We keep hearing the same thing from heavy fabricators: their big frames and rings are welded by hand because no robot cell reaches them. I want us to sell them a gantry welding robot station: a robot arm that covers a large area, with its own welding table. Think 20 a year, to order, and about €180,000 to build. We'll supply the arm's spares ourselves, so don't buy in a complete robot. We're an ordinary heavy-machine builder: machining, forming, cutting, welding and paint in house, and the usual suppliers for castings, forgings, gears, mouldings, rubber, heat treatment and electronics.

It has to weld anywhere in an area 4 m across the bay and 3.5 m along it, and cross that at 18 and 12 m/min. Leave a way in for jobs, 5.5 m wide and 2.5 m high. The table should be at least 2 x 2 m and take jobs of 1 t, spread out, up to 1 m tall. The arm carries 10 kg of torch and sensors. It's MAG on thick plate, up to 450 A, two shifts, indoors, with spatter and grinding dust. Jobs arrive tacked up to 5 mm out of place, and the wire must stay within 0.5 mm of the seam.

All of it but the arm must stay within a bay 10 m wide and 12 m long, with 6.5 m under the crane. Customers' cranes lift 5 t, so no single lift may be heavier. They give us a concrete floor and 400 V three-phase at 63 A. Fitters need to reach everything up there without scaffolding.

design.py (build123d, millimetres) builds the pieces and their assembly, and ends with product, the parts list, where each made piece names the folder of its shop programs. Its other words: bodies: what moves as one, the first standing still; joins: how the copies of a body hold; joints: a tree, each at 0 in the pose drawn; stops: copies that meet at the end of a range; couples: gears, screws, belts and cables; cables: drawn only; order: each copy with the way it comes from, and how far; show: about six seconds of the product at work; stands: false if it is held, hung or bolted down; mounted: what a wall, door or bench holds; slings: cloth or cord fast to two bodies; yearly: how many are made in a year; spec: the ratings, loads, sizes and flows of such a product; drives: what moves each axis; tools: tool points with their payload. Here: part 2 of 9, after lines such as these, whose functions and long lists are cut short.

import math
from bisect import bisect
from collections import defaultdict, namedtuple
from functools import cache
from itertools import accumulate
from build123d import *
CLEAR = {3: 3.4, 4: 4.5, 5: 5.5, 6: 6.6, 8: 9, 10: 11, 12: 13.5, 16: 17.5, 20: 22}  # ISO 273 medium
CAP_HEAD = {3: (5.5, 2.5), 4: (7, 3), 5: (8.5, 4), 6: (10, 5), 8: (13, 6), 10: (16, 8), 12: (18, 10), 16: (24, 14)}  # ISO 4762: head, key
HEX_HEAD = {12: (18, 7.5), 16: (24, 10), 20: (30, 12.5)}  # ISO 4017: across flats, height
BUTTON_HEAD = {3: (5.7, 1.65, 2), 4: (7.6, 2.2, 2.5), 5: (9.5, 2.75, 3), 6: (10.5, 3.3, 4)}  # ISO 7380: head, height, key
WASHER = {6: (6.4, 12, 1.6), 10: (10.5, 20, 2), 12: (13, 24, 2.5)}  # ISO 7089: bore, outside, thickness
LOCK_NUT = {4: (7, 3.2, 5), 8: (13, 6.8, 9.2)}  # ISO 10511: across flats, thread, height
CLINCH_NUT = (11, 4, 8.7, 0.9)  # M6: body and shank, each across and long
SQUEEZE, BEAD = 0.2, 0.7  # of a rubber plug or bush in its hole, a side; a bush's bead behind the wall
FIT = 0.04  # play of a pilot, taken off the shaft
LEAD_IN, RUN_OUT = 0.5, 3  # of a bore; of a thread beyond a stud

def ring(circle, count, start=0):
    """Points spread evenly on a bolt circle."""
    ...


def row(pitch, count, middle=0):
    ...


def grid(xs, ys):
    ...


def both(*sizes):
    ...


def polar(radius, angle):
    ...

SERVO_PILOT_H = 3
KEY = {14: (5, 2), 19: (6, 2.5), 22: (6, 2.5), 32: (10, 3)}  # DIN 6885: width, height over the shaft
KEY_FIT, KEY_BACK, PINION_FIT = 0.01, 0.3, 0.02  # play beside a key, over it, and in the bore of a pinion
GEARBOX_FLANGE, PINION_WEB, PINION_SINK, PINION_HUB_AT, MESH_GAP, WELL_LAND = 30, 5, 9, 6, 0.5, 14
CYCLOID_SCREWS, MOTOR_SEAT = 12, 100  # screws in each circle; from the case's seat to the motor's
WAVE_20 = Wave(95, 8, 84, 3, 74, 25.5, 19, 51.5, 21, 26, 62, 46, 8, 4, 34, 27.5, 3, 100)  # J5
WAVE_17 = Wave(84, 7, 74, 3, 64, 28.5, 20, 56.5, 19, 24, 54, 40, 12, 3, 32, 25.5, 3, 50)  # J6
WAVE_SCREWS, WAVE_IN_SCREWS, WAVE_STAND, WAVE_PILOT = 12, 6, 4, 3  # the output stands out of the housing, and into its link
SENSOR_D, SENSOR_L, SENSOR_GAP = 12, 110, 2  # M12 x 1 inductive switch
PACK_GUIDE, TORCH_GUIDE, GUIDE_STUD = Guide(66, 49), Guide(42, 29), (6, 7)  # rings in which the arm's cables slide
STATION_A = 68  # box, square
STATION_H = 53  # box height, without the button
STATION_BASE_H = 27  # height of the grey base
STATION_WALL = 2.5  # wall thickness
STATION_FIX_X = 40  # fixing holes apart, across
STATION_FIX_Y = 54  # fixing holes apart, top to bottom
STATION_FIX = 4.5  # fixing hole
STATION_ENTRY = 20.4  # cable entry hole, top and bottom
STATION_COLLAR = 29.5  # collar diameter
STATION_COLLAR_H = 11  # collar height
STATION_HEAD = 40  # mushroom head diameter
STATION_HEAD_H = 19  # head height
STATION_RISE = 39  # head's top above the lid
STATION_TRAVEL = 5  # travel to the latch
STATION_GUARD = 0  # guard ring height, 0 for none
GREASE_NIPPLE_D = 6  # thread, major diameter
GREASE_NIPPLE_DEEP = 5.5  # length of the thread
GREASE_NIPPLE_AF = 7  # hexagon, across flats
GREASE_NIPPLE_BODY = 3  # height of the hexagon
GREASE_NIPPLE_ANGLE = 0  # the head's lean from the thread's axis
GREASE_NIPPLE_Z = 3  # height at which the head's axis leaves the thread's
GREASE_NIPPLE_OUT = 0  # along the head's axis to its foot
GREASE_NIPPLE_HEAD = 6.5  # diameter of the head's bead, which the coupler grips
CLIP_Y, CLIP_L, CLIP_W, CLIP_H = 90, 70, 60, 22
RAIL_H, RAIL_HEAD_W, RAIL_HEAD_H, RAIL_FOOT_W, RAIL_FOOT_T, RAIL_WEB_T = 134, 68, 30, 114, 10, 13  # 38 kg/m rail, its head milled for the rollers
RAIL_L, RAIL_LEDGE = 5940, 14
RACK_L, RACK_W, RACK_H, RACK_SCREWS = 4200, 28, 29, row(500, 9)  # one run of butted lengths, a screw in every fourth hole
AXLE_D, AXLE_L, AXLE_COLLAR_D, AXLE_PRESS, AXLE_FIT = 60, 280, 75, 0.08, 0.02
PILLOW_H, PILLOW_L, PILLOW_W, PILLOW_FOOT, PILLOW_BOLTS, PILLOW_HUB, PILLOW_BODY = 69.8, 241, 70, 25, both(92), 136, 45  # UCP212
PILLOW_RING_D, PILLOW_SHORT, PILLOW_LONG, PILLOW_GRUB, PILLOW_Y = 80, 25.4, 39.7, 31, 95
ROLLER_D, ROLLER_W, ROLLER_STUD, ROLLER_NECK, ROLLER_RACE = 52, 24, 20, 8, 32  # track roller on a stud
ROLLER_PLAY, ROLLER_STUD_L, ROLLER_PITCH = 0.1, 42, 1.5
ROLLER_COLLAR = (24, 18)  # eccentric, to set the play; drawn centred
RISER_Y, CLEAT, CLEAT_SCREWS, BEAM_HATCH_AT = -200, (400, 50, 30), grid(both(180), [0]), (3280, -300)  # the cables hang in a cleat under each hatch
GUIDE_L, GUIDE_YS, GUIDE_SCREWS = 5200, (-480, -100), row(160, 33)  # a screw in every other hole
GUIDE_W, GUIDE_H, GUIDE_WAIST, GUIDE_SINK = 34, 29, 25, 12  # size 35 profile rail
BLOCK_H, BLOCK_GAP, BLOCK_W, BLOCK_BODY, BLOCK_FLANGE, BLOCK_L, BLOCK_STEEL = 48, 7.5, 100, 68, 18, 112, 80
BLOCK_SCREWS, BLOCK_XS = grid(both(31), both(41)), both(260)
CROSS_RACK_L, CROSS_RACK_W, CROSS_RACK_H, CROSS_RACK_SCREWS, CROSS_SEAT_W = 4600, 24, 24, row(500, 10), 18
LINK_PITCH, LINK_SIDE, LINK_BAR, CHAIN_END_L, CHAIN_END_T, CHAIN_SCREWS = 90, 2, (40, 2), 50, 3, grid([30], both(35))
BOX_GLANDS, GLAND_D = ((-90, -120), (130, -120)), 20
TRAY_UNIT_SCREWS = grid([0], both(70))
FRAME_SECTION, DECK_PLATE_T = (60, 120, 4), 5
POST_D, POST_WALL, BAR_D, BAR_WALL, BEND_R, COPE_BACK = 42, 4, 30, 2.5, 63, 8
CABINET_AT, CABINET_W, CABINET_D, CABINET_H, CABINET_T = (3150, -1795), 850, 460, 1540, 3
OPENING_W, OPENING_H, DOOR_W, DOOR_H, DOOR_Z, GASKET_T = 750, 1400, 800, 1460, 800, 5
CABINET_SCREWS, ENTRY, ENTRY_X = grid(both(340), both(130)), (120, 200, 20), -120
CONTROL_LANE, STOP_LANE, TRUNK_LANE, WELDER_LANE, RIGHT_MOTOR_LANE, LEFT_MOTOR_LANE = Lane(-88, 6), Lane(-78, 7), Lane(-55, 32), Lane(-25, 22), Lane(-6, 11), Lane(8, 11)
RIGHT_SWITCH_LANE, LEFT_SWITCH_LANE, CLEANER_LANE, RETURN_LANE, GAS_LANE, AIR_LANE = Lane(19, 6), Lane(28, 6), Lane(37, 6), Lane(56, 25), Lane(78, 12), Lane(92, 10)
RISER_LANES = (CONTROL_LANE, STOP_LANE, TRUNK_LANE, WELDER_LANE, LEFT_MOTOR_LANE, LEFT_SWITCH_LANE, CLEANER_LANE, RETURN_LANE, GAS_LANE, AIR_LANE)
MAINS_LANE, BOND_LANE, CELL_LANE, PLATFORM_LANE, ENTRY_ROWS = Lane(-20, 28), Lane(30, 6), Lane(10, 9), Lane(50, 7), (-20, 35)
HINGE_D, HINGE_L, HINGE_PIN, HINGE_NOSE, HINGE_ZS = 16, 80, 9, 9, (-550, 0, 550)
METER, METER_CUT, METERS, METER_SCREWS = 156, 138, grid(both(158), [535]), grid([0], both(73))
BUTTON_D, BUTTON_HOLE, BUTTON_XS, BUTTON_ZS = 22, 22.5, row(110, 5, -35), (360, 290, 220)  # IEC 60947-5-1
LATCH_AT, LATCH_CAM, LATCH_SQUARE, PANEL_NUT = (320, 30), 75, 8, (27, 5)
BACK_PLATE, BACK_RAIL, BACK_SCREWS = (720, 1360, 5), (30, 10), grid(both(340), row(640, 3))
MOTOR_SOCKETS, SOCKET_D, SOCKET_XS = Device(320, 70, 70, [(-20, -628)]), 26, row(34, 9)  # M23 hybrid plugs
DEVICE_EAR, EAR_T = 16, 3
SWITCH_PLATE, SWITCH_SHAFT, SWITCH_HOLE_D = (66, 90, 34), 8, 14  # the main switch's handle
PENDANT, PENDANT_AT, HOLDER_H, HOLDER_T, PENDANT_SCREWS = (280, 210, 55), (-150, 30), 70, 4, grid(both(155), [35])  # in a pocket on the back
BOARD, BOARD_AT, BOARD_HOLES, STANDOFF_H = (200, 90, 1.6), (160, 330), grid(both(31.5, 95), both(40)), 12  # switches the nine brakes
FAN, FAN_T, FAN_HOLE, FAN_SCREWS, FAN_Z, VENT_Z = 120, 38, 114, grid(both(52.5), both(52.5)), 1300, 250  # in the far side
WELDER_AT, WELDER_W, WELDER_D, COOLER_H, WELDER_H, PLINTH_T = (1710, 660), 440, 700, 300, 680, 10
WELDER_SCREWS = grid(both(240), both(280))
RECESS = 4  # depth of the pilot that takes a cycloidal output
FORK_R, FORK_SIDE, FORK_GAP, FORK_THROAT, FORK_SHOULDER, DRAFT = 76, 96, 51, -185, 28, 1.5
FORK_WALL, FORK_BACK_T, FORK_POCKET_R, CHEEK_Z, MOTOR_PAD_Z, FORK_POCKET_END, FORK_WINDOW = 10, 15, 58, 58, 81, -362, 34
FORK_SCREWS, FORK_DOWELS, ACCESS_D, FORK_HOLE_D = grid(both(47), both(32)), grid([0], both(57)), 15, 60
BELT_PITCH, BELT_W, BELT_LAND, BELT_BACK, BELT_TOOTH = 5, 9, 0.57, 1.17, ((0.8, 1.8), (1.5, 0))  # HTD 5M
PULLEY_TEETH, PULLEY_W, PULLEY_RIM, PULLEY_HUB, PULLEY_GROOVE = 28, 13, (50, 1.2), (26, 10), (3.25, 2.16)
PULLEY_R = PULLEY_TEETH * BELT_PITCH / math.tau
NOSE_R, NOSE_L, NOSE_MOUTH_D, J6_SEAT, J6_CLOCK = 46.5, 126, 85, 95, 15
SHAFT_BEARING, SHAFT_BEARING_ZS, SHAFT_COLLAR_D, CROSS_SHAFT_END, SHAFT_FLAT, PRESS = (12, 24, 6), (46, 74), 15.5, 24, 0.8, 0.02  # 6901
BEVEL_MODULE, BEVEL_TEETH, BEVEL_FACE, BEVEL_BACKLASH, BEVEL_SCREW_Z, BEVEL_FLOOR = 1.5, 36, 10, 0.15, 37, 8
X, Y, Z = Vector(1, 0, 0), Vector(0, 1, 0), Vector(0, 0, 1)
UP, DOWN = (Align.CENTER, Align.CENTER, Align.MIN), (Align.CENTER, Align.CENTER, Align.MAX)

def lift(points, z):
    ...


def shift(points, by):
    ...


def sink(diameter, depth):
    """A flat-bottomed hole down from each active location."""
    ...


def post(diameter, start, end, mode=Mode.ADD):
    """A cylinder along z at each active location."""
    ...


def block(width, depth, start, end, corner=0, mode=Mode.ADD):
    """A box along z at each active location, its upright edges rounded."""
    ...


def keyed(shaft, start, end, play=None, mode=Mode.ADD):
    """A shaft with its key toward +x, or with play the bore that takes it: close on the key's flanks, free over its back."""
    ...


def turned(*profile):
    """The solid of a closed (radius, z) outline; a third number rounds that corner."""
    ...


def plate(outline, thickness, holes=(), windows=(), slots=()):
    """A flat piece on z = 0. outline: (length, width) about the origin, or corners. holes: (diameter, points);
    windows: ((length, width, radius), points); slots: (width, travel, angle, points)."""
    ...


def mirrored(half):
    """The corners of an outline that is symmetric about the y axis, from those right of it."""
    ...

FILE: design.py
def folded(corners, thickness, length):
    """Sheet folded along y; its middle runs through the (x, z) corners, and each inside radius is one thickness and a half."""
    with BuildPart() as part:
        with BuildSketch(Plane.XZ):
            with BuildLine():
                FilletPolyline(*corners, radius=2 * thickness)
                offset(amount=thickness / 2, side=Side.BOTH, kind=Kind.INTERSECTION)
            make_face()
            for end, before in ((corners[0], corners[1]), (corners[-1], corners[-2])):  # square ends
                with Locations(Location(end, math.degrees(math.atan2(end[1] - before[1], end[0] - before[0])))):
                    Rectangle(thickness, 2 * thickness, align=(Align.MIN, Align.CENTER), mode=Mode.SUBTRACT)
        extrude(amount=length / 2, both=True)
    return part.part


def section(x, y0, y1, z0, z1, n, mid, slope):
    """The outline across X at x: y0 to y1 wide at height mid, z0 to z1 high, n for its fullness. Both halves lean in from mid by slope, the draft."""
    y, half, edges = (y0 + y1) / 2, (y1 - y0) / 2, []
    for high in (z1 - mid, z0 - mid):
        lean = min(slope * abs(high), 0.6 * half)
        turns = [k * math.pi / 400 for k in range(401)]
        rise = [abs(math.sin(t)) ** (2 / n) if 0 < k < 400 else 0 for k, t in enumerate(turns)]
        fine = [Vector(x, y + (half - lean * r) * math.copysign(abs(math.cos(t)) ** (2 / n), math.cos(t)), mid + high * r) for t, r in zip(turns, rise)]
        run = [0, *accumulate((b - a).length for a, b in zip(fine, fine[1:]))]
        spots = [(bisect(run, s := run[-1] * k / 12) - 1, s) for k in range(1, 12)]
        points = [fine[0], *(fine[i] + (fine[i + 1] - fine[i]) * ((s - run[i]) / (run[i + 1] - run[i])) for i, s in spots), fine[-1]]
        ways = [Vector(0, -lean, way * high).normalized() * (run[-1] / 12) for way in (1, -1)]
        edges.append(Edge.make_spline(points, ways, parameters=list(range(13)), scale=False))
    return Wire(edges)


def barrel_end(first, depth):
    """Rows that close an end as a barrel about z."""
    x, y0, y1, z0, z1, n, mid = first
    y, rows = (y0 + y1) / 2, []
    for f in (0.12, 0.2, 0.3, 0.4, 0.5, 0.6, 0.7, 0.8, 0.87, 0.93, 0.97, 0.99, 1):
        fz = 1 - (1 - f) ** 4 * 1.3
        rows.append((x + depth * (1 - math.sqrt(1 - f * f)), y + (y0 - y) * f, y + (y1 - y) * f, mid + (z0 - mid) * fz, mid + (z1 - mid) * fz, n, mid))
    return rows


def even(rows):
    """Rows at even steps, on curves that pass through the given ones and never overshoot them."""
    steps = [math.hypot(b[0] - a[0], max(abs(v - u) for u, v in zip(a[1:5], b[1:5]))) for a, b in zip(rows, rows[1:])]
    rates = [[(v - u) / h for u, v in zip(a, b)] for a, b, h in zip(rows, rows[1:], steps)]
    slopes = [rates[0], *([2 * p * q / (p + q) if p * q > 0 else 0 for p, q in zip(a, b)] for a, b in zip(rates, rates[1:])), rates[-1]]
    out, count = [], min(max(round(sum(steps) / 15), 20), 60)
    for i in range(count):
        s, k = i * sum(steps) / (count - 1), 0
        while k < len(steps) - 1 and s > steps[k]:
            s, k = s - steps[k], k + 1
        t, h = s / steps[k], steps[k]
        out.append([(1 + 2 * t) * (1 - t) ** 2 * a + t * (1 - t) ** 2 * h * p + t * t * (3 - 2 * t) * b + t * t * (t - 1) * h * q
                    for a, b, p, q in zip(rows[k], rows[k + 1], slopes[k], slopes[k + 1])])
    return out


def sculpted(rows, wall=0.0, start=None, end=None):
    """A smooth, drafted solid along X through rows, or with wall the room inside it. start, end: radius of a barrel that closes that end."""
    def slope(k, i):
        a, b = rows[max(k - 1, 0)], rows[min(k + 1, len(rows) - 1)]
        return (b[i] - a[i]) / (b[0] - a[0])

    rows = [(r[0], *(r[i] + wall * math.hypot(1, slope(k, i)) * (1 if i % 2 else -1) for i in range(1, 5)), *r[5:]) for k, r in enumerate(rows)]
    if start:
        rows = barrel_end((rows[0][0] + wall, *rows[0][1:]), start - wall) + rows[1:]
    if end:
        rows = rows[:-1] + barrel_end((rows[-1][0] - wall, *rows[-1][1:]), wall - end)[::-1]
    rows = even(rows)
    steep = [min(math.hypot(1, max(abs(slope(k, 1)), abs(slope(k, 2)))), 4) for k in range(len(rows))]
    return Solid.make_loft([section(*r, math.tan(math.radians(DRAFT)) * s) for r, s in zip(rows, steep)])


def boss(radius, root, face, mode=Mode.ADD):
    """A drafted round boss at each active location, of that radius on its face."""
    wide = radius + abs(face - root) * math.tan(math.radians(DRAFT))
    with Locations((0, 0, min(root, face))):
        Cone(*((wide, radius) if face > root else (radius, wide)), abs(face - root), align=UP, mode=mode)


def bore(diameter, face, floor):
    """A machined bore from its face to its floor, with a lead-in, at each active location."""
    way = math.copysign(LEAD_IN, floor - face)
    add(turned((0, face), (diameter / 2 + LEAD_IN, face), (diameter / 2, face + way), (diameter / 2, floor), (0, floor)), mode=Mode.SUBTRACT)


def under(points, z):
    """Locations on a face that looks down."""
    return [Pos(x, y, z) * Rot(180, 0, 0) for x, y in points]


# ======== Standard parts
def hexagon(flats, start, end, mode=Mode.ADD):
    with BuildPart(mode=Mode.PRIVATE) as shape:
        with BuildSketch(Plane.XY.offset(start)):
            RegularPolygon(flats / 2, 6, major_radius=False)
        extrude(amount=end - start)
    add(shape.part, mode=mode)


def shank(size, length):
    add(turned((0, 0), (size / 2, 0), (size / 2, size / 10 - length), (0.4 * size, -length), (0, -length)))


@cache
def make_cap_screw(size, length):
    head, key = CAP_HEAD[size]
    with BuildPart() as part:
        shank(size, length)
        add(turned((0, 0), (head / 2, 0), (head / 2, 0.9 * size), (head / 2 - size / 10, size), (0, size)))
        hexagon(key, 0.45 * size, size, Mode.SUBTRACT)
    return part.part


@cache
def make_button_screw(size, length):
    head, height, key = BUTTON_HEAD[size]
    with BuildPart() as part:
        shank(size, length)
        add(turned((0, 0), (head / 2, 0), (head / 2, height / 4), (0.65 * key, height), (0, height)))
        hexagon(key, height / 3, height, Mode.SUBTRACT)
    return part.part


@cache
def make_bolt(size, length):
    flats, height = HEX_HEAD[size]
    with BuildPart() as part:
        shank(size, length)
        hexagon(flats, 0, height)
    return part.part


@cache
def make_set_screw(size, length):
    with BuildPart() as part:
        shank(size, length)
        hexagon(size / 2, -0.4 * length, 0, Mode.SUBTRACT)
    return part.part


@cache
def make_nut(size, flats, height):
    with BuildPart() as part:
        hexagon(flats, 0, height)
        Hole(size / 2)
    return part.part


@cache
def make_lock_nut(size):
    flats, thread, height = LOCK_NUT[size]
    with BuildPart() as part:
        hexagon(flats, 0, thread)
        post(0.9 * flats, thread, height)
        Hole(size / 2)
    return part.part


def make_clinch_nut():
    body, height, collar, depth = CLINCH_NUT
    with BuildPart() as part:
        post(body, 0, height)
        post(collar, -depth, 0)
        Hole(6 / 2)
    return part.part


@cache
def make_washer(size):
    inside, outside, thickness = WASHER[size]
    with BuildPart() as part:
        post(outside, 0, thickness)
        Hole(inside / 2)
    return part.part


@cache
def make_dowel(size, length):
    return turned((0, 0), (0.4 * size, 0), (size / 2, size / 10), (size / 2, length - size / 10), (0.4 * size, length), (0, length))


@cache
def make_bearing_ring(bearing, outer):
    inside, outside, width = bearing
    race = inside + 0.32 * (outside - inside)
    low, high = (race + 0.4, outside) if outer else (inside, race)
    return turned((low / 2, 0), (high / 2, 0), (high / 2, width), (low / 2, width))


@cache
def make_standoff():
    return turned((1.5, 0), (2.1, 0), (2.1, STANDOFF_H), (1.5, STANDOFF_H))


@cache
def make_buffer(buffer):
    """Hydraulic buffer on a stud, its rod out."""
    with BuildPart() as part:
        post(buffer.d, 0, 0.6 * buffer.height)
        post(0.4 * buffer.d, 0, buffer.height)
        post(0.8 * buffer.d, buffer.height - 10, buffer.height)
        shank(buffer.stud, buffer.stud_length)
    return part.part


@cache
def make_stop_peg(peg):
    with BuildPart() as part:
        post(peg.d, 0, peg.height)
        chamfer(part.edges().sort_by(Axis.Z)[-1], 2)
        hexagon(CAP_HEAD[peg.stud][1], peg.height / 2, peg.height, Mode.SUBTRACT)
        shank(peg.stud, peg.stud_length)
    return part.part


@cache
def make_weld_stud(stud):
    """With the lug of its cable under a nut."""
    with BuildPart() as part:
        post(stud.d, 0, stud.height / 4)
        hexagon(1.6 * stud.stud, stud.height / 4, 0.6 * stud.height)
        post(stud.stud, 0, stud.height)
    return part.part


@cache
def make_cable_guide(guide):
    """A ring along x on a foot."""
    with BuildPart() as part:
        post(18, 0, guide.height - guide.bore / 2)
        with Locations(Plane((0, 0, guide.height), z_dir=X)):
            post(guide.bore + 10, -10, 10)
            post(guide.bore, -10, 10, Mode.SUBTRACT)
        shank(*GUIDE_STUD)
    return part.part


@cache
def make_limit_switch():
    """Inductive switch, its face on z = 0."""
    with BuildPart() as part:
        post(SENSOR_D, 0, SENSOR_L)
        post(SENSOR_D - 2, SENSOR_L, SENSOR_L + SENSOR_D)
    return part.part


@cache
def make_grease_nipple_nipple():
    lean = math.radians(GREASE_NIPPLE_ANGLE)
    along = (math.sin(lean), 0, math.cos(lean))
    with BuildPart() as nipple:
        Cylinder(GREASE_NIPPLE_D / 2, GREASE_NIPPLE_DEEP, align=(Align.CENTER, Align.CENTER, Align.MAX))
        chamfer(nipple.edges().group_by(Axis.Z)[0], 0.6)
        with BuildSketch():
            RegularPolygon(GREASE_NIPPLE_AF / 2, 6, major_radius=False, rotation=30)  # a flat faces +x
        extrude(amount=GREASE_NIPPLE_BODY)
        with BuildSketch(Plane(origin=(0, 0, GREASE_NIPPLE_Z), x_dir=(along[2], 0, -along[0]), z_dir=(0, -1, 0))):  # half the head
            f = GREASE_NIPPLE_OUT
            Polygon((0, 0), (3, 0), (3, f), (2.45, f + 1.4), (2.45, f + 2.8), (GREASE_NIPPLE_HEAD / 2, f + 3.8), (GREASE_NIPPLE_HEAD / 2, f + 4.9), (1.6, f + 7.5), (0, f + 7.5), align=None)
        revolve(axis=Axis((0, 0, GREASE_NIPPLE_Z), along))
        with Locations(Plane(origin=(0, 0, GREASE_NIPPLE_Z), x_dir=(along[2], 0, -along[0]), z_dir=along).offset(GREASE_NIPPLE_OUT + 7.5)):
            Cylinder(1, 1, mode=Mode.SUBTRACT)
            with Locations((0, 0, -0.9)):
                Sphere(0.9)  # the ball that closes it
        with Locations((0, 0, -GREASE_NIPPLE_DEEP)):
            Cylinder(1.25, GREASE_NIPPLE_DEEP + GREASE_NIPPLE_Z, align=(Align.CENTER, Align.CENTER, Align.MIN), mode=Mode.SUBTRACT)
    return nipple.part


@cache
def make_access_plug():
    return turned((0, -FORK_WALL / 2), (ACCESS_D / 2 + SQUEEZE, -FORK_WALL / 2), (ACCESS_D / 2 + SQUEEZE, 0), (ACCESS_D / 2 + 2, 0), (ACCESS_D / 2 + 1, 2), (0, 2))


@cache
def make_diamond_pin(size, length):
    """Its shank is pressed in; its upper half is relieved along y, toward the round dowel."""
    with BuildPart() as part:
        post(size + PRESS, 0, length / 2)
        post(size - FIT, length / 2, length)
        chamfer([part.edges().sort_by(Axis.Z)[k] for k in (0, -1)], LEAD_IN)
        with Locations(*grid([0], both(0.7 * size))):
            block(size, size, length / 2, length, mode=Mode.SUBTRACT)
    return part.part


@cache
def make_bush(hole, wall, rim):
    """A rubber bush whose collar lies on z = 0."""
    return turned((hole / 2 - rim, -wall - 4), (hole / 2 - BEAD, -wall - 4), (hole / 2 + BEAD, -wall), (hole / 2 + SQUEEZE, -wall),
                  (hole / 2 + SQUEEZE, 0), (0.65 * hole, 0), (0.58 * hole, hole / 10), (hole / 2 - rim, hole / 10))


def opening(window, grown):
    """The outline of a round hole or of a window, grown all round."""
    with BuildSketch() as outline:
        if isinstance(window, tuple):
            RectangleRounded(window[0] + 2 * grown, window[1] + 2 * grown, window[2] + grown)
        else:
            Circle(window / 2 + grown)
    return outline.sketch


@cache
def make_edge_grommet(window, wall):
    """Lines a cut edge; its collar lies on z = 0. The strip's second lip isn't drawn."""
    with BuildPart() as part:
        extrude(opening(window, 4), 3)
        extrude(opening(window, SQUEEZE), -wall)
        extrude(opening(window, -2), wall + 3, both=True, mode=Mode.SUBTRACT)
    return part.part


ENTRY_LANES = ((CONTROL_LANE, STOP_LANE, TRUNK_LANE, WELDER_LANE, RIGHT_MOTOR_LANE, LEFT_MOTOR_LANE, RIGHT_SWITCH_LANE, LEFT_SWITCH_LANE, CLEANER_LANE),
               (MAINS_LANE, CELL_LANE, BOND_LANE, PLATFORM_LANE))


def make_cable_entry():
    """Closes the cabinet's floor round its cables, and holds each."""
    with BuildPart() as part:
        extrude(opening(ENTRY, 10), 6)
        extrude(opening(ENTRY, SQUEEZE), -CABINET_T - DECK_PLATE_T)
        for x, lanes in zip(ENTRY_ROWS, ENTRY_LANES):
            for lane in lanes:
                with Locations((x, lane.at)):
                    Hole(lane.d / 2 + 0.5)
    return part.part


@cache
def make_cleat():
    """A split bar that holds each cable of a column by its sheath."""
    return plate(CLEAT[:2], CLEAT[2], [(CLEAR[8], CLEAT_SCREWS), *[(lane.d + 1, [(lane.at, 0)]) for lane in RISER_LANES]])


@cache
def make_tube_cap():
    plug = POST_D / 2 - POST_WALL + 0.3  # the soft plug is squeezed into the tube
    return turned((0, -12), (plug - 1, -12), (plug, -9), (plug, 0), (POST_D / 2, 0), (POST_D / 2 - 1, 4), (0, 5))


@cache
def make_box_gland():
    """A spare, closed by its blanking plug."""
    with BuildPart() as part:
        post(GLAND_D, -8, 0)
        hexagon(GLAND_D + 10, 0, 8)
        post(GLAND_D + 8, 8, 45)
        fillet(part.edges().sort_by(Axis.Z)[-1], 5)
        post(GLAND_D - 6, -8, 35, Mode.SUBTRACT)
    return part.part


# ======== Motors and gearing
@cache
def make_servo(servo):
    """Case with stator, brake and encoder: its flange face on z = 0, the plug of its one cable on the far end."""
    frame, plug = servo.frame, servo.frame / 6
    relief = servo.circle / math.sqrt(8) - CAP_HEAD[servo.screw][0] / 2 - 1
    with BuildPart() as part:
        block(frame, frame, -0.7 * servo.length, 0, frame / 12)
        with Locations(*grid(both(relief + frame / 2), both(relief + frame / 2))):
            block(frame, frame, -servo.length, -servo.flange, servo.screw, Mode.SUBTRACT)
        post(0.85 * frame, plug - servo.length, -servo.flange)
        fillet(part.edges().sort_by(Axis.Z)[0], frame / 8)
        post(1.6 * plug, -servo.length, plug - servo.length)
        post(servo.pilot - FIT, 0, SERVO_PILOT_H)
        post(frame / 2 + 0.6, -0.6 * servo.length, -servo.flange, Mode.SUBTRACT)
        post(servo.shaft + 0.2, -servo.flange, SERVO_PILOT_H, Mode.SUBTRACT)
        with Locations(*ring(servo.circle, 4, 45)):
            sink(CLEAR[servo.screw], servo.flange)
    return part.part


@cache
def make_rotor(servo):
    with BuildPart() as part:
        post(servo.frame / 2, 0.1 - 0.6 * servo.length, -0.1 - servo.flange)
        post(servo.shaft, -servo.flange - 1, servo.reach)
        keyed(servo.shaft, 2 * SERVO_PILOT_H, servo.reach)
    return part.part


def coupling_end(box):
    """Where a gearbox's input hub ends."""
    return box.servo.reach + 10 - box.length


@cache
def make_gearbox(box):
    """Planetary gearbox: its output face on z = 0, the motor's seat at the far end."""
    servo = box.servo
    with BuildPart() as part:
        block(box.size, box.size, -GEARBOX_FLANGE, 0, box.size / 12)
        post(box.size - 4, -box.length, 0)
        block(servo.frame, servo.frame, -box.length, GEARBOX_FLANGE - box.length, servo.frame / 12)
        post(box.pilot - FIT, 0, RECESS)
        post(box.size / 2 + 0.6, 8 - box.length, -GEARBOX_FLANGE, Mode.SUBTRACT)
        post(box.shaft + 0.2, -GEARBOX_FLANGE, RECESS, Mode.SUBTRACT)
        with Locations(*ring(box.circle, 4, 45)):
            sink(box.screw, 2 * box.screw)
        with Locations(*under([(0, 0)], -box.length)):
            sink(servo.pilot, RECESS)
            sink(servo.shaft + 10, 8)
            with Locations(*ring(servo.circle, 4, 45)):
                sink(servo.screw, 2.5 * servo.screw)
    return part.part


@cache
def make_gearbox_input(box):
    with BuildPart() as part:
        post(box.size / 2, 8.1 - box.length, coupling_end(box))
        keyed(box.servo.shaft, -box.length, coupling_end(box) - 5, FIT, Mode.SUBTRACT)
    return part.part


@cache
def make_gearbox_output(box):
    end = box.reach - PINION_SINK - PINION_WEB
    with BuildPart() as part:
        post(box.size / 2, coupling_end(box) + 0.1, -GEARBOX_FLANGE - 0.1)
        post(box.shaft, -GEARBOX_FLANGE - 1, end)
        keyed(box.shaft, PINION_HUB_AT, end)
        with Locations((0, 0, end)):
            sink(8, 19)
    return part.part


@cache
def make_pinion(box):
    """Drawn at its pitch circle, in the gearbox's frame. It slides on over a fitted key, and a screw draws its web against the shaft's end."""
    with BuildPart() as part:
        post(box.pinion, box.reach - box.face, box.reach)
        post(box.shaft + 20, PINION_HUB_AT, box.reach)
        keyed(box.shaft, 0, box.reach - PINION_SINK - PINION_WEB, PINION_FIT, Mode.SUBTRACT)
        bore(box.shaft + PINION_FIT, PINION_HUB_AT, 2 * PINION_HUB_AT)
        with Locations((0, 0, box.reach)):
            sink(CLEAR[8], box.face)
            sink(CAP_HEAD[8][0] + 6, PINION_SINK)
    return part.part


def rack(length, width, height, screws, size):
    """Drawn to its pitch line."""
    with BuildPart() as part:
        block(length, width, 0, height)
        with Locations(*lift(grid(screws, [0]), height)):
            sink(CLEAR[size], height)
            sink(CAP_HEAD[size][0] + 1, size + 1)
    return part.part


@cache
def make_rail_rack():
    return rack(RACK_L, RACK_W, RACK_H, RACK_SCREWS, 8)


@cache
def make_cross_rack():
    return rack(CROSS_RACK_L, CROSS_RACK_W, CROSS_RACK_H, CROSS_RACK_SCREWS, 6)


@cache
def make_cycloid_case(unit):
    """Its seat on z = 0, the output toward +z."""
    with BuildPart() as part:
        post(unit.pilot - FIT, -unit.below, unit.case_z)
        chamfer(part.edges().filter_by(GeomType.CIRCLE), 1)
        post(unit.od, 0, unit.flange)
        post(unit.out_d + 0.2, 8 - unit.below, unit.case_z, Mode.SUBTRACT)
        post(unit.out_d + 12, 0, unit.flange, Mode.SUBTRACT)  # the main bearings
        Hole(unit.servo.shaft + 0.1)
        with Locations(*lift(ring(unit.circle, CYCLOID_SCREWS), unit.flange)):
            sink(CLEAR[unit.screw], unit.flange)
    return part.part


@cache
def make_cycloid_output(unit):
    with BuildPart() as part:
        post(unit.out_d - FIT, 9 - unit.below, unit.out_z)
        chamfer(part.edges().sort_by(Axis.Z)[-1], LEAD_IN)
        post(unit.out_d + 11.8, 0.1, unit.flange - 0.1)
        post(2 * unit.servo.shaft + 0.2, -unit.below, unit.flange, Mode.SUBTRACT)
        with Locations(*lift(ring(unit.out_circle, CYCLOID_SCREWS), unit.out_z)):
            sink(unit.out_screw, 2 * unit.out_screw)
    return part.part


@cache
def make_cycloid_input(unit):
    servo = unit.servo
    with BuildPart() as part:
        post(2 * servo.shaft, 2 * SERVO_PILOT_H - MOTOR_SEAT, unit.flange - 0.1)
        post(2 * servo.shaft + 10, 8.1 - unit.below, 8.9 - unit.below)
        keyed(servo.shaft, -MOTOR_SEAT, servo.reach + 2 - MOTOR_SEAT, FIT, Mode.SUBTRACT)
    return part.part


def wave_end(unit):
    """The input's face, from a strain wave unit's seat."""
    return unit.out_z + 1 - unit.length


@cache
def make_wave_housing(unit):
    """Its seat on z = 0, the output toward +z."""
    with BuildPart() as part:
        post(unit.body - FIT, -unit.depth, unit.out_z - WAVE_STAND)
        chamfer(part.edges().filter_by(GeomType.CIRCLE), 0.8)
        post(unit.od, 0, unit.flange)
        post(unit.out_d + 0.2, 2, unit.out_z, Mode.SUBTRACT)
        post(unit.out_d + 4.2, 2, unit.flange, Mode.SUBTRACT)  # the crossed rollers
        Hole(unit.shaft / 2 + 0.1)
        with Locations(*lift(ring(unit.circle, WAVE_SCREWS), unit.flange)):
            sink(CLEAR[unit.screw], unit.flange)
    return part.part


@cache
def make_wave_output(unit):
    with BuildPart() as part:
        post(unit.out_d - FIT, 2.1, unit.out_z)
        chamfer(part.edges().sort_by(Axis.Z)[-1], LEAD_IN)
        post(unit.out_d + 4, 2.1, unit.flange - 0.1)
        Hole(unit.shaft / 2 + 0.1)
        post(unit.shaft + 3.2, 2, 4, Mode.SUBTRACT)
        with Locations(*lift(ring(unit.out_circle, unit.out_count), unit.out_z)):
            sink(unit.out_screw, 2 * unit.out_screw)
    return part.part


@cache
def make_wave_input(unit):
    with BuildPart() as part:
        post(unit.shaft, wave_end(unit), unit.out_z + 1)
        post(unit.in_d - FIT, wave_end(unit), -unit.depth - 0.1)
        post(unit.shaft + 3, 2.1, 3.9)
        Hole(unit.bore / 2)
        with Locations(*under(ring(unit.in_circle, WAVE_IN_SCREWS), wave_end(unit))):
            sink(unit.in_screw, unit.in_screw + 2.5)
    return part.part


@cache
def pulley_rim(driven):
    """Teeth and flanges from z = 0 up; a driven pulley has no outer flange, so that the belt slides on."""
    (rim, lip), (width, depth) = PULLEY_RIM, PULLEY_GROOVE
    with BuildPart() as part:
        with BuildSketch():
            Circle(PULLEY_R - BELT_LAND - 0.02)
            with PolarLocations(PULLEY_R - BELT_LAND, PULLEY_TEETH, 180 / PULLEY_TEETH):
                SlotOverall(2 * depth, width, mode=Mode.SUBTRACT)
        extrude(amount=PULLEY_W)
        post(rim, 0, lip)
        if not driven:
            post(rim, PULLEY_W - lip, PULLEY_W)
    return part.part


@cache
def make_pulley(shaft):
    """Its hub lies below z = 0, with a set screw toward -x."""
    hub, length = PULLEY_HUB
    with BuildPart() as part:
        add(pulley_rim(driven=shaft not in KEY))
        post(hub, -length, 0)
        if shaft in KEY:
            keyed(shaft, -length, PULLEY_W, FIT, Mode.SUBTRACT)
        else:
            Hole(shaft / 2 + FIT / 2)
        with Locations(Plane((-hub / 2, 0, -length / 2), z_dir=-X)):
            sink(4, hub / 2)
    return part.part


@cache
def make_wave_pulley():
    with BuildPart() as part:
        add(pulley_rim(driven=True))
        post(WAVE_20.in_d + 8, -2, 0)
        post(WAVE_20.in_d, -2, 0, Mode.SUBTRACT)
        with Locations(*lift(ring(WAVE_20.in_circle, WAVE_IN_SCREWS), PULLEY_W)):
            sink(CLEAR[3], PULLEY_W)
            sink(CAP_HEAD[3][0] + 0.5, PULLEY_W - BEVEL_FLOOR)
    return part.part


@cache
def make_belt(centres):
    """Round two equal pulleys, at the origin and at x = centres."""
    def point(s, h):
        back, s = divmod(s, centres + math.pi * PULLEY_R)
        turn = max(s - centres, 0) / PULLEY_R
        x, y = min(s, centres) - centres / 2 + (PULLEY_R + h) * math.sin(turn), (PULLEY_R + h) * math.cos(turn)
        return (centres / 2 - x, -y) if back else (centres / 2 + x, y)

    tooth = [(-u, depth) for u, depth in BELT_TOOTH[::-1]] + list(BELT_TOOTH)
    teeth = round(2 * centres / BELT_PITCH) + PULLEY_TEETH
    inside = Wire.make_polygon([point((k + 0.5) * BELT_PITCH + u, -BELT_LAND - depth) for k in range(teeth) for u, depth in tooth])
    back = (Pos(centres / 2, 0) * SlotCenterToCenter(centres, 2 * (PULLEY_R + BELT_BACK))).wire()
    with BuildPart() as part:
        extrude(Face(back, [inside]), BELT_W, dir=Z, clean=False)
    return part.part


@cache
def mitre_teeth():
    """A mitre gear's toothed rim, the apex of its cones at the origin, a gap toward +x."""
    cone, module = BEVEL_MODULE * BEVEL_TEETH / math.sqrt(2), BEVEL_MODULE
    base, toe = cone * math.cos(math.radians(20)), 1 - BEVEL_FACE / cone

    def involute(radius):
        return math.tan(angle := math.acos(min(base / radius, 1))) - angle

    def on_cone(height, scale=1):
        return scale * (cone + height) / math.sqrt(2), scale * (cone - height) / math.sqrt(2)

    radii = [cone + module * h for h in (-1.25, -0.6, 0, 0.6, 1.3)]
    turns = [(math.pi * module / 2 + BEVEL_BACKLASH) / (2 * cone) + involute(r) - involute(cone) for r in radii]
    flank = [(r * math.cos(t) - cone, r * math.sin(t)) for r, t in zip(radii, turns)]
    with BuildPart() as gap:
        for scale in (0.9 * toe, 1.05):
            with BuildSketch(Plane((X + Z).normalized() * cone * scale, x_dir=X - Z, z_dir=X + Z)):
                with BuildLine():
                    sides = [Spline(*[(scale * u, side * scale * v) for u, v in flank]) for side in (-1, 1)]
                    for end in (0, 1):
                        Line(sides[0] @ end, sides[1] @ end)
                make_face()
        loft(ruled=True)
    heel, front = on_cone(-3 * module), on_cone(-2 * module, toe)
    with BuildPart() as part:
        add(turned((0, front[1]), front, on_cone(module, toe), on_cone(module), heel, (0, heel[1])))
        with PolarLocations(0, BEVEL_TEETH):
            add(gap.part, mode=Mode.SUBTRACT)
    return part.part


@cache
def make_shaft_mitre():
    hub = PULLEY_HUB[0]
    with BuildPart() as part:
        add(mitre_teeth())
        post(hub, CROSS_SHAFT_END, SHAFT_BEARING_ZS[0] - RECESS)
        post(SHAFT_COLLAR_D, CROSS_SHAFT_END, SHAFT_BEARING_ZS[0])
        Hole(SHAFT_BEARING[0] / 2 + FIT / 2)
        with Locations(Plane((-hub / 2, 0, BEVEL_SCREW_Z), z_dir=-X)):
            sink(4, hub / 2)
    return part.part


@cache
def make_wave_mitre():
    face = J6_SEAT + wave_end(WAVE_17)
    with BuildPart() as part:
        add(mitre_teeth())
        post(WAVE_17.in_d + 6, CROSS_SHAFT_END, face + 2)
        post(WAVE_17.in_d, face, face + 2, Mode.SUBTRACT)
        with Locations(*ring(WAVE_17.in_circle, WAVE_IN_SCREWS)):
            post(CLEAR[3], 0, face, Mode.SUBTRACT)
            post(CAP_HEAD[3][0] + 0.5, 0, face - BEVEL_FLOOR, Mode.SUBTRACT)
    return part.part


# ======== Rails, bearings and chains
def prism(half, length):
    """A bar along x about the origin, from the right half of its section."""
    with BuildPart() as part:
        with BuildSketch(Plane.YZ):
            Polygon(*mirrored(half), align=None)
        extrude(amount=length / 2, both=True)
    return part.part


@cache
def make_crane_rail():
    foot, web, head, chin = RAIL_FOOT_W / 2, RAIL_WEB_T / 2, RAIL_HEAD_W / 2, RAIL_H - RAIL_HEAD_H
    with BuildPart() as part:
        add(prism([(foot, 0), (foot, RAIL_FOOT_T), (foot - RAIL_LEDGE - 2, RAIL_FOOT_T), (web, 26), (web, chin - 10),
                   (head - RAIL_LEDGE, chin), (head, chin), (head, RAIL_H)], RAIL_L))
        fillet(part.edges().filter_by(Axis.X).group_by(Axis.Z)[-1], 6)
    return part.part


@cache
def make_rail_clip():
    """About its bolt, the lip toward -y."""
    lip = CLIP_Y - RAIL_FOOT_W / 2 + RAIL_LEDGE
    with BuildPart() as part:
        with BuildSketch(Plane.YZ):
            Polygon((CLIP_W / 2, 0), (CLIP_W / 2, CLIP_H - 6), (CLIP_W / 2 - 6, CLIP_H), (6 - lip, CLIP_H), (-lip, CLIP_H - 6), (-lip, RAIL_FOOT_T),
                    (RAIL_FOOT_W / 2 - CLIP_Y, RAIL_FOOT_T), (RAIL_FOOT_W / 2 - CLIP_Y, 0), align=None)
        extrude(amount=CLIP_L / 2, both=True)
        Hole(CLEAR[16] / 2)
    return part.part


def guide_section(play=0.0):
    side, waist = GUIDE_W / 2 + play, GUIDE_WAIST / 2 + play
    return [(side, 0), (side, 8), (waist, 12), (waist, 17), (side, 21), (side, GUIDE_H + play)]


@cache
def make_guide_rail():
    with BuildPart() as part:
        add(prism(guide_section(), GUIDE_L))
        with Locations(*lift(grid(GUIDE_SCREWS, [0]), GUIDE_H)):
            sink(CLEAR[8], GUIDE_H)
            sink(CAP_HEAD[8][0] + 1, GUIDE_SINK)
    return part.part


@cache
def make_guide_block():
    with BuildPart() as part:
        block(BLOCK_STEEL, BLOCK_W, BLOCK_H - BLOCK_FLANGE, BLOCK_H)
        block(BLOCK_L, BLOCK_BODY, BLOCK_GAP, BLOCK_H - 1)
        add(prism(guide_section(0.05), BLOCK_L), mode=Mode.SUBTRACT)
        with Locations(*lift(BLOCK_SCREWS, BLOCK_H)):
            sink(10, BLOCK_FLANGE)
    return part.part


@cache
def make_pillow_housing():
    """The shaft along z, the foot toward +y."""
    with BuildPart() as part:
        post(PILLOW_HUB, -PILLOW_BODY / 2, PILLOW_BODY / 2)
        with Locations((0, PILLOW_H / 2)):
            block(PILLOW_HUB - 2, PILLOW_H, -PILLOW_BODY / 2, PILLOW_BODY / 2)
        with Locations(Plane((0, PILLOW_H, 0), x_dir=X, z_dir=-Y)):
            block(PILLOW_L, PILLOW_W, 0, PILLOW_FOOT, PILLOW_W / 4)
            with Locations(*lift(grid(PILLOW_BOLTS, [0]), PILLOW_FOOT)):
                sink(CLEAR[16] + 2, PILLOW_FOOT)
        Hole(PILLOW_RING_D / 2 + 0.1)
        post(PILLOW_RING_D + 20.2, -10.1, 10.1, Mode.SUBTRACT)
    return part.part


@cache
def make_pillow_ring():
    """One of its two set screws is drawn."""
    with BuildPart() as part:
        post(PILLOW_RING_D, -PILLOW_SHORT, PILLOW_LONG)
        post(PILLOW_RING_D + 20, -10, 10)
        Hole(AXLE_D / 2)
        with Locations(Plane((0, -PILLOW_RING_D / 2, PILLOW_GRUB), z_dir=-Y)):
            sink(10, PILLOW_RING_D / 2)
    return part.part


@cache
def make_roller_stud():
    end = ROLLER_NECK + ROLLER_W
    with BuildPart() as part:
        shank(ROLLER_STUD, ROLLER_STUD_L)
        post(ROLLER_COLLAR[0] - FIT, -ROLLER_COLLAR[1], 0)
        post(ROLLER_RACE + 8, 0, ROLLER_NECK - 0.1)
        post(ROLLER_RACE, 0, end + 1)
        post(ROLLER_RACE + 8, end + 0.1, end + 3)
        hexagon(8, end - 5, end + 3, Mode.SUBTRACT)
    return part.part


@cache
def make_roller():
    with BuildPart() as part:
        post(ROLLER_D, ROLLER_NECK, ROLLER_NECK + ROLLER_W)
        chamfer(part.edges().filter_by(GeomType.CIRCLE), 1)
        Hole(ROLLER_RACE / 2 + 0.05)
    return part.part


def chain_path(chain):
    """The (x, z) pivots of an energy chain, from its fixed end."""
    low, links, bend = chain.height / 2, round(chain.run / LINK_PITCH), round(math.pi * chain.radius / LINK_PITCH) + 2
    top, back = low + 2 * chain.radius, chain.run + chain.end_x
    sags = [k / round(back / LINK_PITCH) for k in range(round(back / LINK_PITCH) + 1)]
    return ([(-chain.run * k / links, low) for k in range(links)]
            + shift([polar(chain.radius, -90 - 180 * k / bend) for k in range(bend)], (-chain.run, low + chain.radius))
            + [(back * t - chain.run, top + (chain.end_z + low - top) * t * t * (3 - 2 * t)) for t in sags])

@cache
def make_energy_chain(chain):
    pivots = [Vector(p) for p in chain_path(chain)]
    links = [Location((a + b) / 2, math.degrees(math.atan2((b - a).Y, (b - a).X))) for a, b in zip(pivots, pivots[1:])]
    tips = [pivots[0] + X * CHAIN_END_L / 2, *pivots[1:-1], pivots[-1] + X * CHAIN_END_L / 2]
    normals = [Z.cross((b - a).normalized()) * (chain.height / 2 - 1) for a, b in zip([tips[0], *tips], [*tips[1:], tips[-1]])]
    with BuildSketch() as cheek:
        Polygon(*[p - n for p, n in zip(tips, normals)], *[p + n for p, n in zip(tips, normals)][::-1], align=None)
        with Locations(*pivots):
            Circle(chain.height / 6, mode=Mode.SUBTRACT)
    with BuildPart() as part:
        with Locations((0, 0, 0), (chain.end_x, 0, chain.end_z)):
            with Locations((CHAIN_END_L / 4, 0)):
                block(1.5 * CHAIN_END_L, chain.width - 2, 0, CHAIN_END_T)
            with Locations(*lift(CHAIN_SCREWS, CHAIN_END_T)):
                sink(CLEAR[6], CHAIN_END_T)
        with BuildSketch(Plane.XZ.offset(-chain.width / 2), Plane.XZ.offset(chain.width / 2 - LINK_SIDE)):
            add(cheek.sketch)
        extrude(amount=LINK_SIDE)
        with BuildSketch(Plane.XZ.offset(1 - chain.width / 2)):
            with Locations(*[link * Pos(0, y) for link in links[1:-1] for y in both(chain.height / 2 - 6)]):
                Rectangle(*LINK_BAR)
        extrude(amount=chain.width - 2)
    return part.part


# ======== Electrical and welding equipment
def device_screws(device):
    reach = (max(device.width, device.height) + DEVICE_EAR) / 2
    return grid(both(reach), [0]) if device.width > device.height else grid([0], both(reach))


def make_device(device):
    """A cabinet device on z = 0, with two ears and a row of terminals along its top and bottom."""
    poles = max(round(device.width / 18), 2)
    with BuildPart() as part:
        block(device.width, device.height, 0, 0.7 * device.depth)
        block(device.width, 0.6 * device.height, 0, device.depth)
        with Locations(*lift(grid(row(device.width / poles, poles), both(0.4 * device.height)), 0.7 * device.depth)):
            sink(6, 6)
        with Locations(*lift(device_screws(device), EAR_T)):
            block(DEVICE_EAR, DEVICE_EAR, -EAR_T, 0)
            sink(CLEAR[5], EAR_T)
    return part.part


def make_motor_sockets():
    """A panel of nine couplings, each with a plug in the upper row and one in the lower."""
    width, height, depth, _ = MOTOR_SOCKETS
    with BuildPart() as part:
        block(width, height + SOCKET_D / 2, 0, 0.3 * depth, 4)
        with Locations(*grid(SOCKET_XS, both(0.4 * height))):
            post(SOCKET_D, 0, 0.7 * depth)
        with Locations(*lift(device_screws(MOTOR_SOCKETS), EAR_T)):
            block(DEVICE_EAR, DEVICE_EAR, -EAR_T, 0)
            sink(CLEAR[5], EAR_T)
    return part.part


@cache
def make_fan():
    with BuildPart() as part:
        block(FAN, FAN, 0, FAN_T, 6)
        Hole(FAN_HOLE / 2)
        post(FAN_HOLE / 2.5, 3, FAN_T - 3)
        with PolarLocations(FAN_HOLE / 3, 7), Locations(Pos(0, 0, FAN_T / 2) * Rot(40, 0, 0)):
            Box(FAN_HOLE / 3.3, FAN_T - 8, 1.5)
        block(FAN - 2, 5, 1, 4)
        with Locations(*lift(FAN_SCREWS, FAN_T)):
            sink(CLEAR[4], FAN_T)
    return part.part


@cache
def make_meter():
    """Panel meter, its bezel on z = 0."""
    with BuildPart() as part:
        block(METER, METER, 0, 8, 4)
        block(METER_CUT - 1, METER_CUT - 1, -55, 0)
        block(METER - 36, METER - 36, 4, 8, mode=Mode.SUBTRACT)
        with Locations(*lift(METER_SCREWS, 8)):
            sink(CLEAR[3], 8)
    return part.part


@cache
def make_meter_dial():
    with BuildPart() as part:
        block(METER - 36, METER - 36, 4, 6)
        with Locations((METER / 4, -METER / 4)), PolarLocations(METER / 2, 7, 90, 90, endpoint=True):
            block(12, 2, 5.5, 6, mode=Mode.SUBTRACT)
    return part.part


@cache
def make_button(head, height):
    """A 22 mm door device, its bezel on z = 0 and its contact block behind the thread."""
    with BuildPart() as part:
        post(head, 6, height)
        fillet(part.edges().sort_by(Axis.Z)[-1], 4)
        post(BUTTON_D + 8, 0, 8)
        post(BUTTON_D, -14, 0)
        post(BUTTON_D - 3, -48, -14)
    return part.part


@cache
def make_station_base():
    with BuildPart() as base:
        with BuildSketch():
            RectangleRounded(STATION_A, STATION_A, 5)
        extrude(amount=STATION_BASE_H)
        with BuildSketch(Plane.XY.offset(STATION_WALL)):
            RectangleRounded(STATION_A - 2 * STATION_WALL, STATION_A - 2 * STATION_WALL, 5 - STATION_WALL / 2)
        extrude(amount=STATION_BASE_H, mode=Mode.SUBTRACT)
        with GridLocations(STATION_FIX_X, STATION_FIX_Y, 2, 2):
            Cylinder(STATION_FIX / 2, 4 * STATION_WALL, mode=Mode.SUBTRACT)
        with Locations(Location((0, 0, STATION_BASE_H / 2), (90, 0, 0))):
            Cylinder(STATION_ENTRY / 2, 2 * STATION_A, mode=Mode.SUBTRACT)
    return base.part


def make_station_lid():
    with BuildPart() as lid:
        with BuildSketch(Plane.XY.offset(STATION_BASE_H)):
            RectangleRounded(STATION_A, STATION_A, 5)
        extrude(amount=STATION_H - STATION_BASE_H)
        fillet(lid.edges().group_by(Axis.Z)[-1], 2)
        with BuildSketch(Plane.XY.offset(STATION_BASE_H)):
            RectangleRounded(STATION_A - 2 * STATION_WALL, STATION_A - 2 * STATION_WALL, 5 - STATION_WALL / 2)
        extrude(amount=STATION_H - STATION_BASE_H - STATION_WALL, mode=Mode.SUBTRACT)
        if STATION_GUARD:  # ring with two gaps for the fingers that turn the head
            with Locations((0, 0, STATION_H - 0.5)):
                Cylinder(STATION_HEAD / 2 + 12, STATION_GUARD + 0.5, align=(Align.CENTER, Align.CENTER, Align.MIN))
            with Locations((0, 0, STATION_H)):
                Cylinder(STATION_HEAD / 2 + 9, STATION_GUARD, align=(Align.CENTER, Align.CENTER, Align.MIN), mode=Mode.SUBTRACT)
            with Locations((0, 0, STATION_H + 0.65 * STATION_GUARD)):
                Box(2 * STATION_A, 0.8 * STATION_HEAD, STATION_GUARD, mode=Mode.SUBTRACT)
        with Locations((0, 0, STATION_H)):
            Cylinder(11.1, 4 * STATION_WALL, mode=Mode.SUBTRACT)
            with GridLocations(STATION_A - 13, STATION_A - 13, 2, 2):  # sunk lid screws
                Cylinder(3, 3, mode=Mode.SUBTRACT)
    return lid.part


def make_station_collar():
    with BuildPart() as collar:
        with Locations((0, 0, STATION_H)):
            Cylinder(STATION_COLLAR / 2, STATION_COLLAR_H, align=(Align.CENTER, Align.CENTER, Align.MIN))
        fillet(collar.edges().group_by(Axis.Z)[-1], 1.2)
        with Locations((0, 0, STATION_H - 10)):
            Cylinder(11, 10, align=(Align.CENTER, Align.CENTER, Align.MIN))
        with Locations((0, 0, STATION_H - 9)):  # fixing ring under the lid
            Cylinder(14.5, 9 - STATION_WALL, align=(Align.CENTER, Align.CENTER, Align.MIN))
        with Locations((0, 0, STATION_H + STATION_COLLAR_H)):
            Cylinder(9.15, 2 * STATION_TRAVEL + 2, mode=Mode.SUBTRACT)
    return collar.part


def make_station_head():
    top = STATION_H + STATION_RISE
    with BuildPart() as head:
        with Locations((0, 0, top - STATION_HEAD_H / 2)):
            Cylinder(STATION_HEAD / 2, STATION_HEAD_H)
        fillet(head.edges().group_by(Axis.Z)[-1], 0.5 * STATION_HEAD_H)
        fillet(head.edges().group_by(Axis.Z)[0], 1.5)
        with Locations((0, 0, STATION_H + STATION_COLLAR_H - 0.8)):
            Cylinder(9, STATION_RISE - STATION_COLLAR_H - 2, align=(Align.CENTER, Align.CENTER, Align.MIN))
        with BuildSketch(Plane.XY.offset(top)):  # arrows that show the way to turn
            for a in (0, 120, 240):
                SlotArc(CenterArc((0, 0), 0.19 * STATION_HEAD, a, 60), 0.035 * STATION_HEAD)
                with Locations(Location((0.19 * STATION_HEAD * math.cos(math.radians(a)), 0.19 * STATION_HEAD * math.sin(math.radians(a)), 0), (0, 0, a + 30))):
                    RegularPolygon(0.07 * STATION_HEAD, 3)
        extrude(amount=-0.7, mode=Mode.SUBTRACT)
    return head.part


def make_entry_bush():
    """Its membrane is pierced where a cable enters a stop station; its collar lies on z = 0."""
    r = STATION_ENTRY / 2
    return turned((0, -STATION_WALL - 3), (r - BEAD, -STATION_WALL - 3), (r + BEAD, -STATION_WALL), (r + SQUEEZE, -STATION_WALL), (r + SQUEEZE, 0), (r + 2, 0), (r, 3), (0, 3))


@cache
def make_latch_housing():
    with BuildPart() as part:
        with Locations((0, -30)):
            block(34, 110, 0, 8, 12)
        post(BUTTON_D, -10, 0)
        Hole(7.1)
    return part.part


@cache
def make_latch_handle():
    """It ends in a square for the tongue, level with the back of the cabinet's front."""
    seat = -2 * CABINET_T - GASKET_T
    with BuildPart() as part:
        with Locations((0, -55)):
            block(20, 140, 20, 32, 9)
        post(20, 8.1, 20)
        post(14, seat, 20)
        post(17, seat, -10.1)
        post(14, 32, 33)  # the lock's cylinder
        block(2, 8, 28, 33, mode=Mode.SUBTRACT)
        block(LATCH_SQUARE, LATCH_SQUARE, seat - CABINET_T + 0.2, seat)
        post(5, seat - CABINET_T, seat + 10, Mode.SUBTRACT)
    return part.part


@cache
def make_hinge_half(upper):
    with BuildPart() as part:
        post(HINGE_D, 0, HINGE_L / 2 if upper else -HINGE_L / 2)
        fillet(part.edges().sort_by(Axis.Z)[-1 if upper else 0], HINGE_D / 3)
        with Locations((HINGE_NOSE / 2, 0)):  # the land for the weld
            block(HINGE_NOSE, 10, *[(1 if upper else -1) * z for z in (1, 0.4 * HINGE_L)])
        if upper:
            with Locations((HINGE_D, HINGE_NOSE - GASKET_T - 1.5 * CABINET_T)):  # its leaf lies on the door
                block(1.5 * HINGE_D, CABINET_T, 1, 0.4 * HINGE_L)
            post(HINGE_PIN + 0.2, 0, 0.4 * HINGE_L, Mode.SUBTRACT)
        else:
            post(HINGE_PIN, 0, 0.36 * HINGE_L)
    return part.part


def fitting_screws(size):
    return grid([0], both(size[1] / 2 - 10))


@cache
def make_box_fitting(size):
    """A hooded socket or a lock plate on the top box."""
    width, height, depth = size
    with BuildPart() as part:
        block(width, height, 0, 4, 6)
        block(width - 16, height - 40, 4, depth, 8)
        chamfer(part.faces().sort_by(Axis.Z)[-1].edges(), 4)
        with Locations(*lift(fitting_screws(size), 4)):
            sink(CLEAR[4], 4)
    return part.part


def make_switch_handle():
    """Its shaft reaches through the wall and the back plate to the switch; a padlock goes through the grip."""
    width, height, depth = SWITCH_PLATE
    with BuildPart() as part:
        block(width, height, 0, 4, 6)
        post(width - 12, 4, depth / 2)
        block(width - 4, 14, depth / 2, depth, 5)
        with Locations(Plane((width / 4, 0, 0.75 * depth), z_dir=Y)):
            Hole(4)
        post(SWITCH_SHAFT, -CABINET_T - BACK_RAIL[1] - BACK_PLATE[2], 0)
        with Locations(*lift(fitting_screws(SWITCH_PLATE), 4)):
            sink(CLEAR[4], 4)
    return part.part


def make_pendant_holder():
    """A pocket on the wall z = 0, its floor on y = 0."""
    width, _, depth = PENDANT
    with BuildPart() as part:
        with Locations((0, (HOLDER_H - HOLDER_T) / 2)):
            block(width + 50, HOLDER_H + HOLDER_T, 0, HOLDER_T, 6)
            block(width + 1 + 2 * HOLDER_T, HOLDER_H + HOLDER_T, 0, depth + 1 + 2 * HOLDER_T)
        with Locations((0, HOLDER_H)):
            block(width + 1, 2 * HOLDER_H, HOLDER_T, HOLDER_T + depth + 1, mode=Mode.SUBTRACT)
        with Locations(*lift(PENDANT_SCREWS, HOLDER_T)):
            sink(CLEAR[4], HOLDER_T)
    return part.part


def make_teach_pendant():
    """It stands on y = 0, with its screen and its stop button toward +z."""
    (width, height, depth), head = PENDANT, STATION_HEAD
    with BuildPart() as part:
        with Locations((0, height / 2)):
            block(width, height, 0, depth, 25)
        with Locations((-30, height / 2 + 20)):
            block(0.6 * width, 0.55 * height, depth - 2, depth, 4, Mode.SUBTRACT)
        with Locations((width / 2 - head, height - head)):
            post(BUTTON_D, depth, depth + 10)
            post(head, depth + 10, depth + 24)
    return part.part


def make_pendant_socket():
    """With the pendant's plug in it."""
    with BuildPart() as part:
        post(GLAND_D, -12, 0)
        hexagon(GLAND_D + 7, 0, 6)
        post(SOCKET_D, 6, 50)
    return part.part


def tray_foot():
    block(70, 170, 0, 6, 10)
    with Locations(*lift(TRAY_UNIT_SCREWS, 6)):
        sink(CLEAR[6], 6)


@cache
def make_grease_pump():
    with BuildPart() as part:
        tray_foot()
        block(150, 110, 6, 120, 15)
        add(turned((0, 120), (55, 120), (55, 235), (60, 235), (60, 260), (30, 280), (0, 280)))
    return part.part


@cache
def make_hose_reel():
    with BuildPart() as part:
        tray_foot()
        block(50, 90, 6, 60)
        with Locations(Plane((0, 0, 195), z_dir=X)):
            add(turned((0, -65), (110, -65), (150, -45), (150, -25), (135, -25), (135, 25), (150, 25), (150, 45), (110, 65), (0, 65)))
    return part.part


@cache
def make_oiler():
    with BuildPart() as part:
        tray_foot()
        add(turned((0, 6), (50, 6), (38, 120), (55, 210), (0, 210)))
        with Locations((-20, 0)):
            post(16, 210, 370)
    return part.part


@cache
def make_water_cooler():
    with BuildPart() as part:
        block(WELDER_W, WELDER_D, 0, COOLER_H, 25)
        block(WELDER_W + 80, WELDER_D - 80, 0, 5)
        with Locations(*lift(WELDER_SCREWS, 5)):
            sink(CLEAR[8], 5)
        with Locations(*[(0, -WELDER_D / 2, z) for z in row(30, 6, COOLER_H / 2)]):
            Box(WELDER_W - 120, 12, 10, mode=Mode.SUBTRACT)
    return part.part


@cache
def make_power_source():
    """It stands on its cooler, with a carrying hoop round each end."""
    top = COOLER_H + WELDER_H
    with BuildPart() as part:
        block(WELDER_W, WELDER_D, COOLER_H, top - 90)
        fillet(part.edges().filter_by(Axis.Y).group_by(Axis.Z)[-1], 40)
        for y in both(WELDER_D / 2):
            with BuildLine(Plane.XZ.offset(y)) as hoop:
                FilletPolyline((30 - WELDER_W / 2, top - WELDER_H / 2), (30 - WELDER_W / 2, top), (WELDER_W / 2 - 30, top), (WELDER_W / 2 - 30, top - WELDER_H / 2), radius=80)
            with BuildSketch(Plane(hoop.line @ 0, z_dir=Z)):
                Circle(16)
            sweep(path=hoop.wire())
        with Locations(*[(x, 0, z) for x in both(WELDER_W / 2) for z in row(30, 5, COOLER_H + WELDER_H / 3)]):
            Box(10, WELDER_D / 2, 10, mode=Mode.SUBTRACT)
    return part.part


@cache
def make_power_source_trim():
    with BuildPart() as part:
        with Locations(Plane((0, -WELDER_D / 2, COOLER_H + WELDER_H / 2), x_dir=X, z_dir=-Y)):
            with Locations((0, -25)):
                block(WELDER_W, 40, 0, 20)
            with Locations((0, 95)):
                block(WELDER_W - 100, 210, 0, 10, 10)
    return part.part


@cache
def make_power_source_panel():
    with BuildPart() as part:
        with Locations(Plane((0, -WELDER_D / 2, COOLER_H + WELDER_H / 2 + 100), x_dir=X, z_dir=-Y)):
            block(WELDER_W - 150, 170, 10, 14, 8)
            with Locations(*grid(both(70), [-40])):
                post(36, 14, 34)
    return part.part
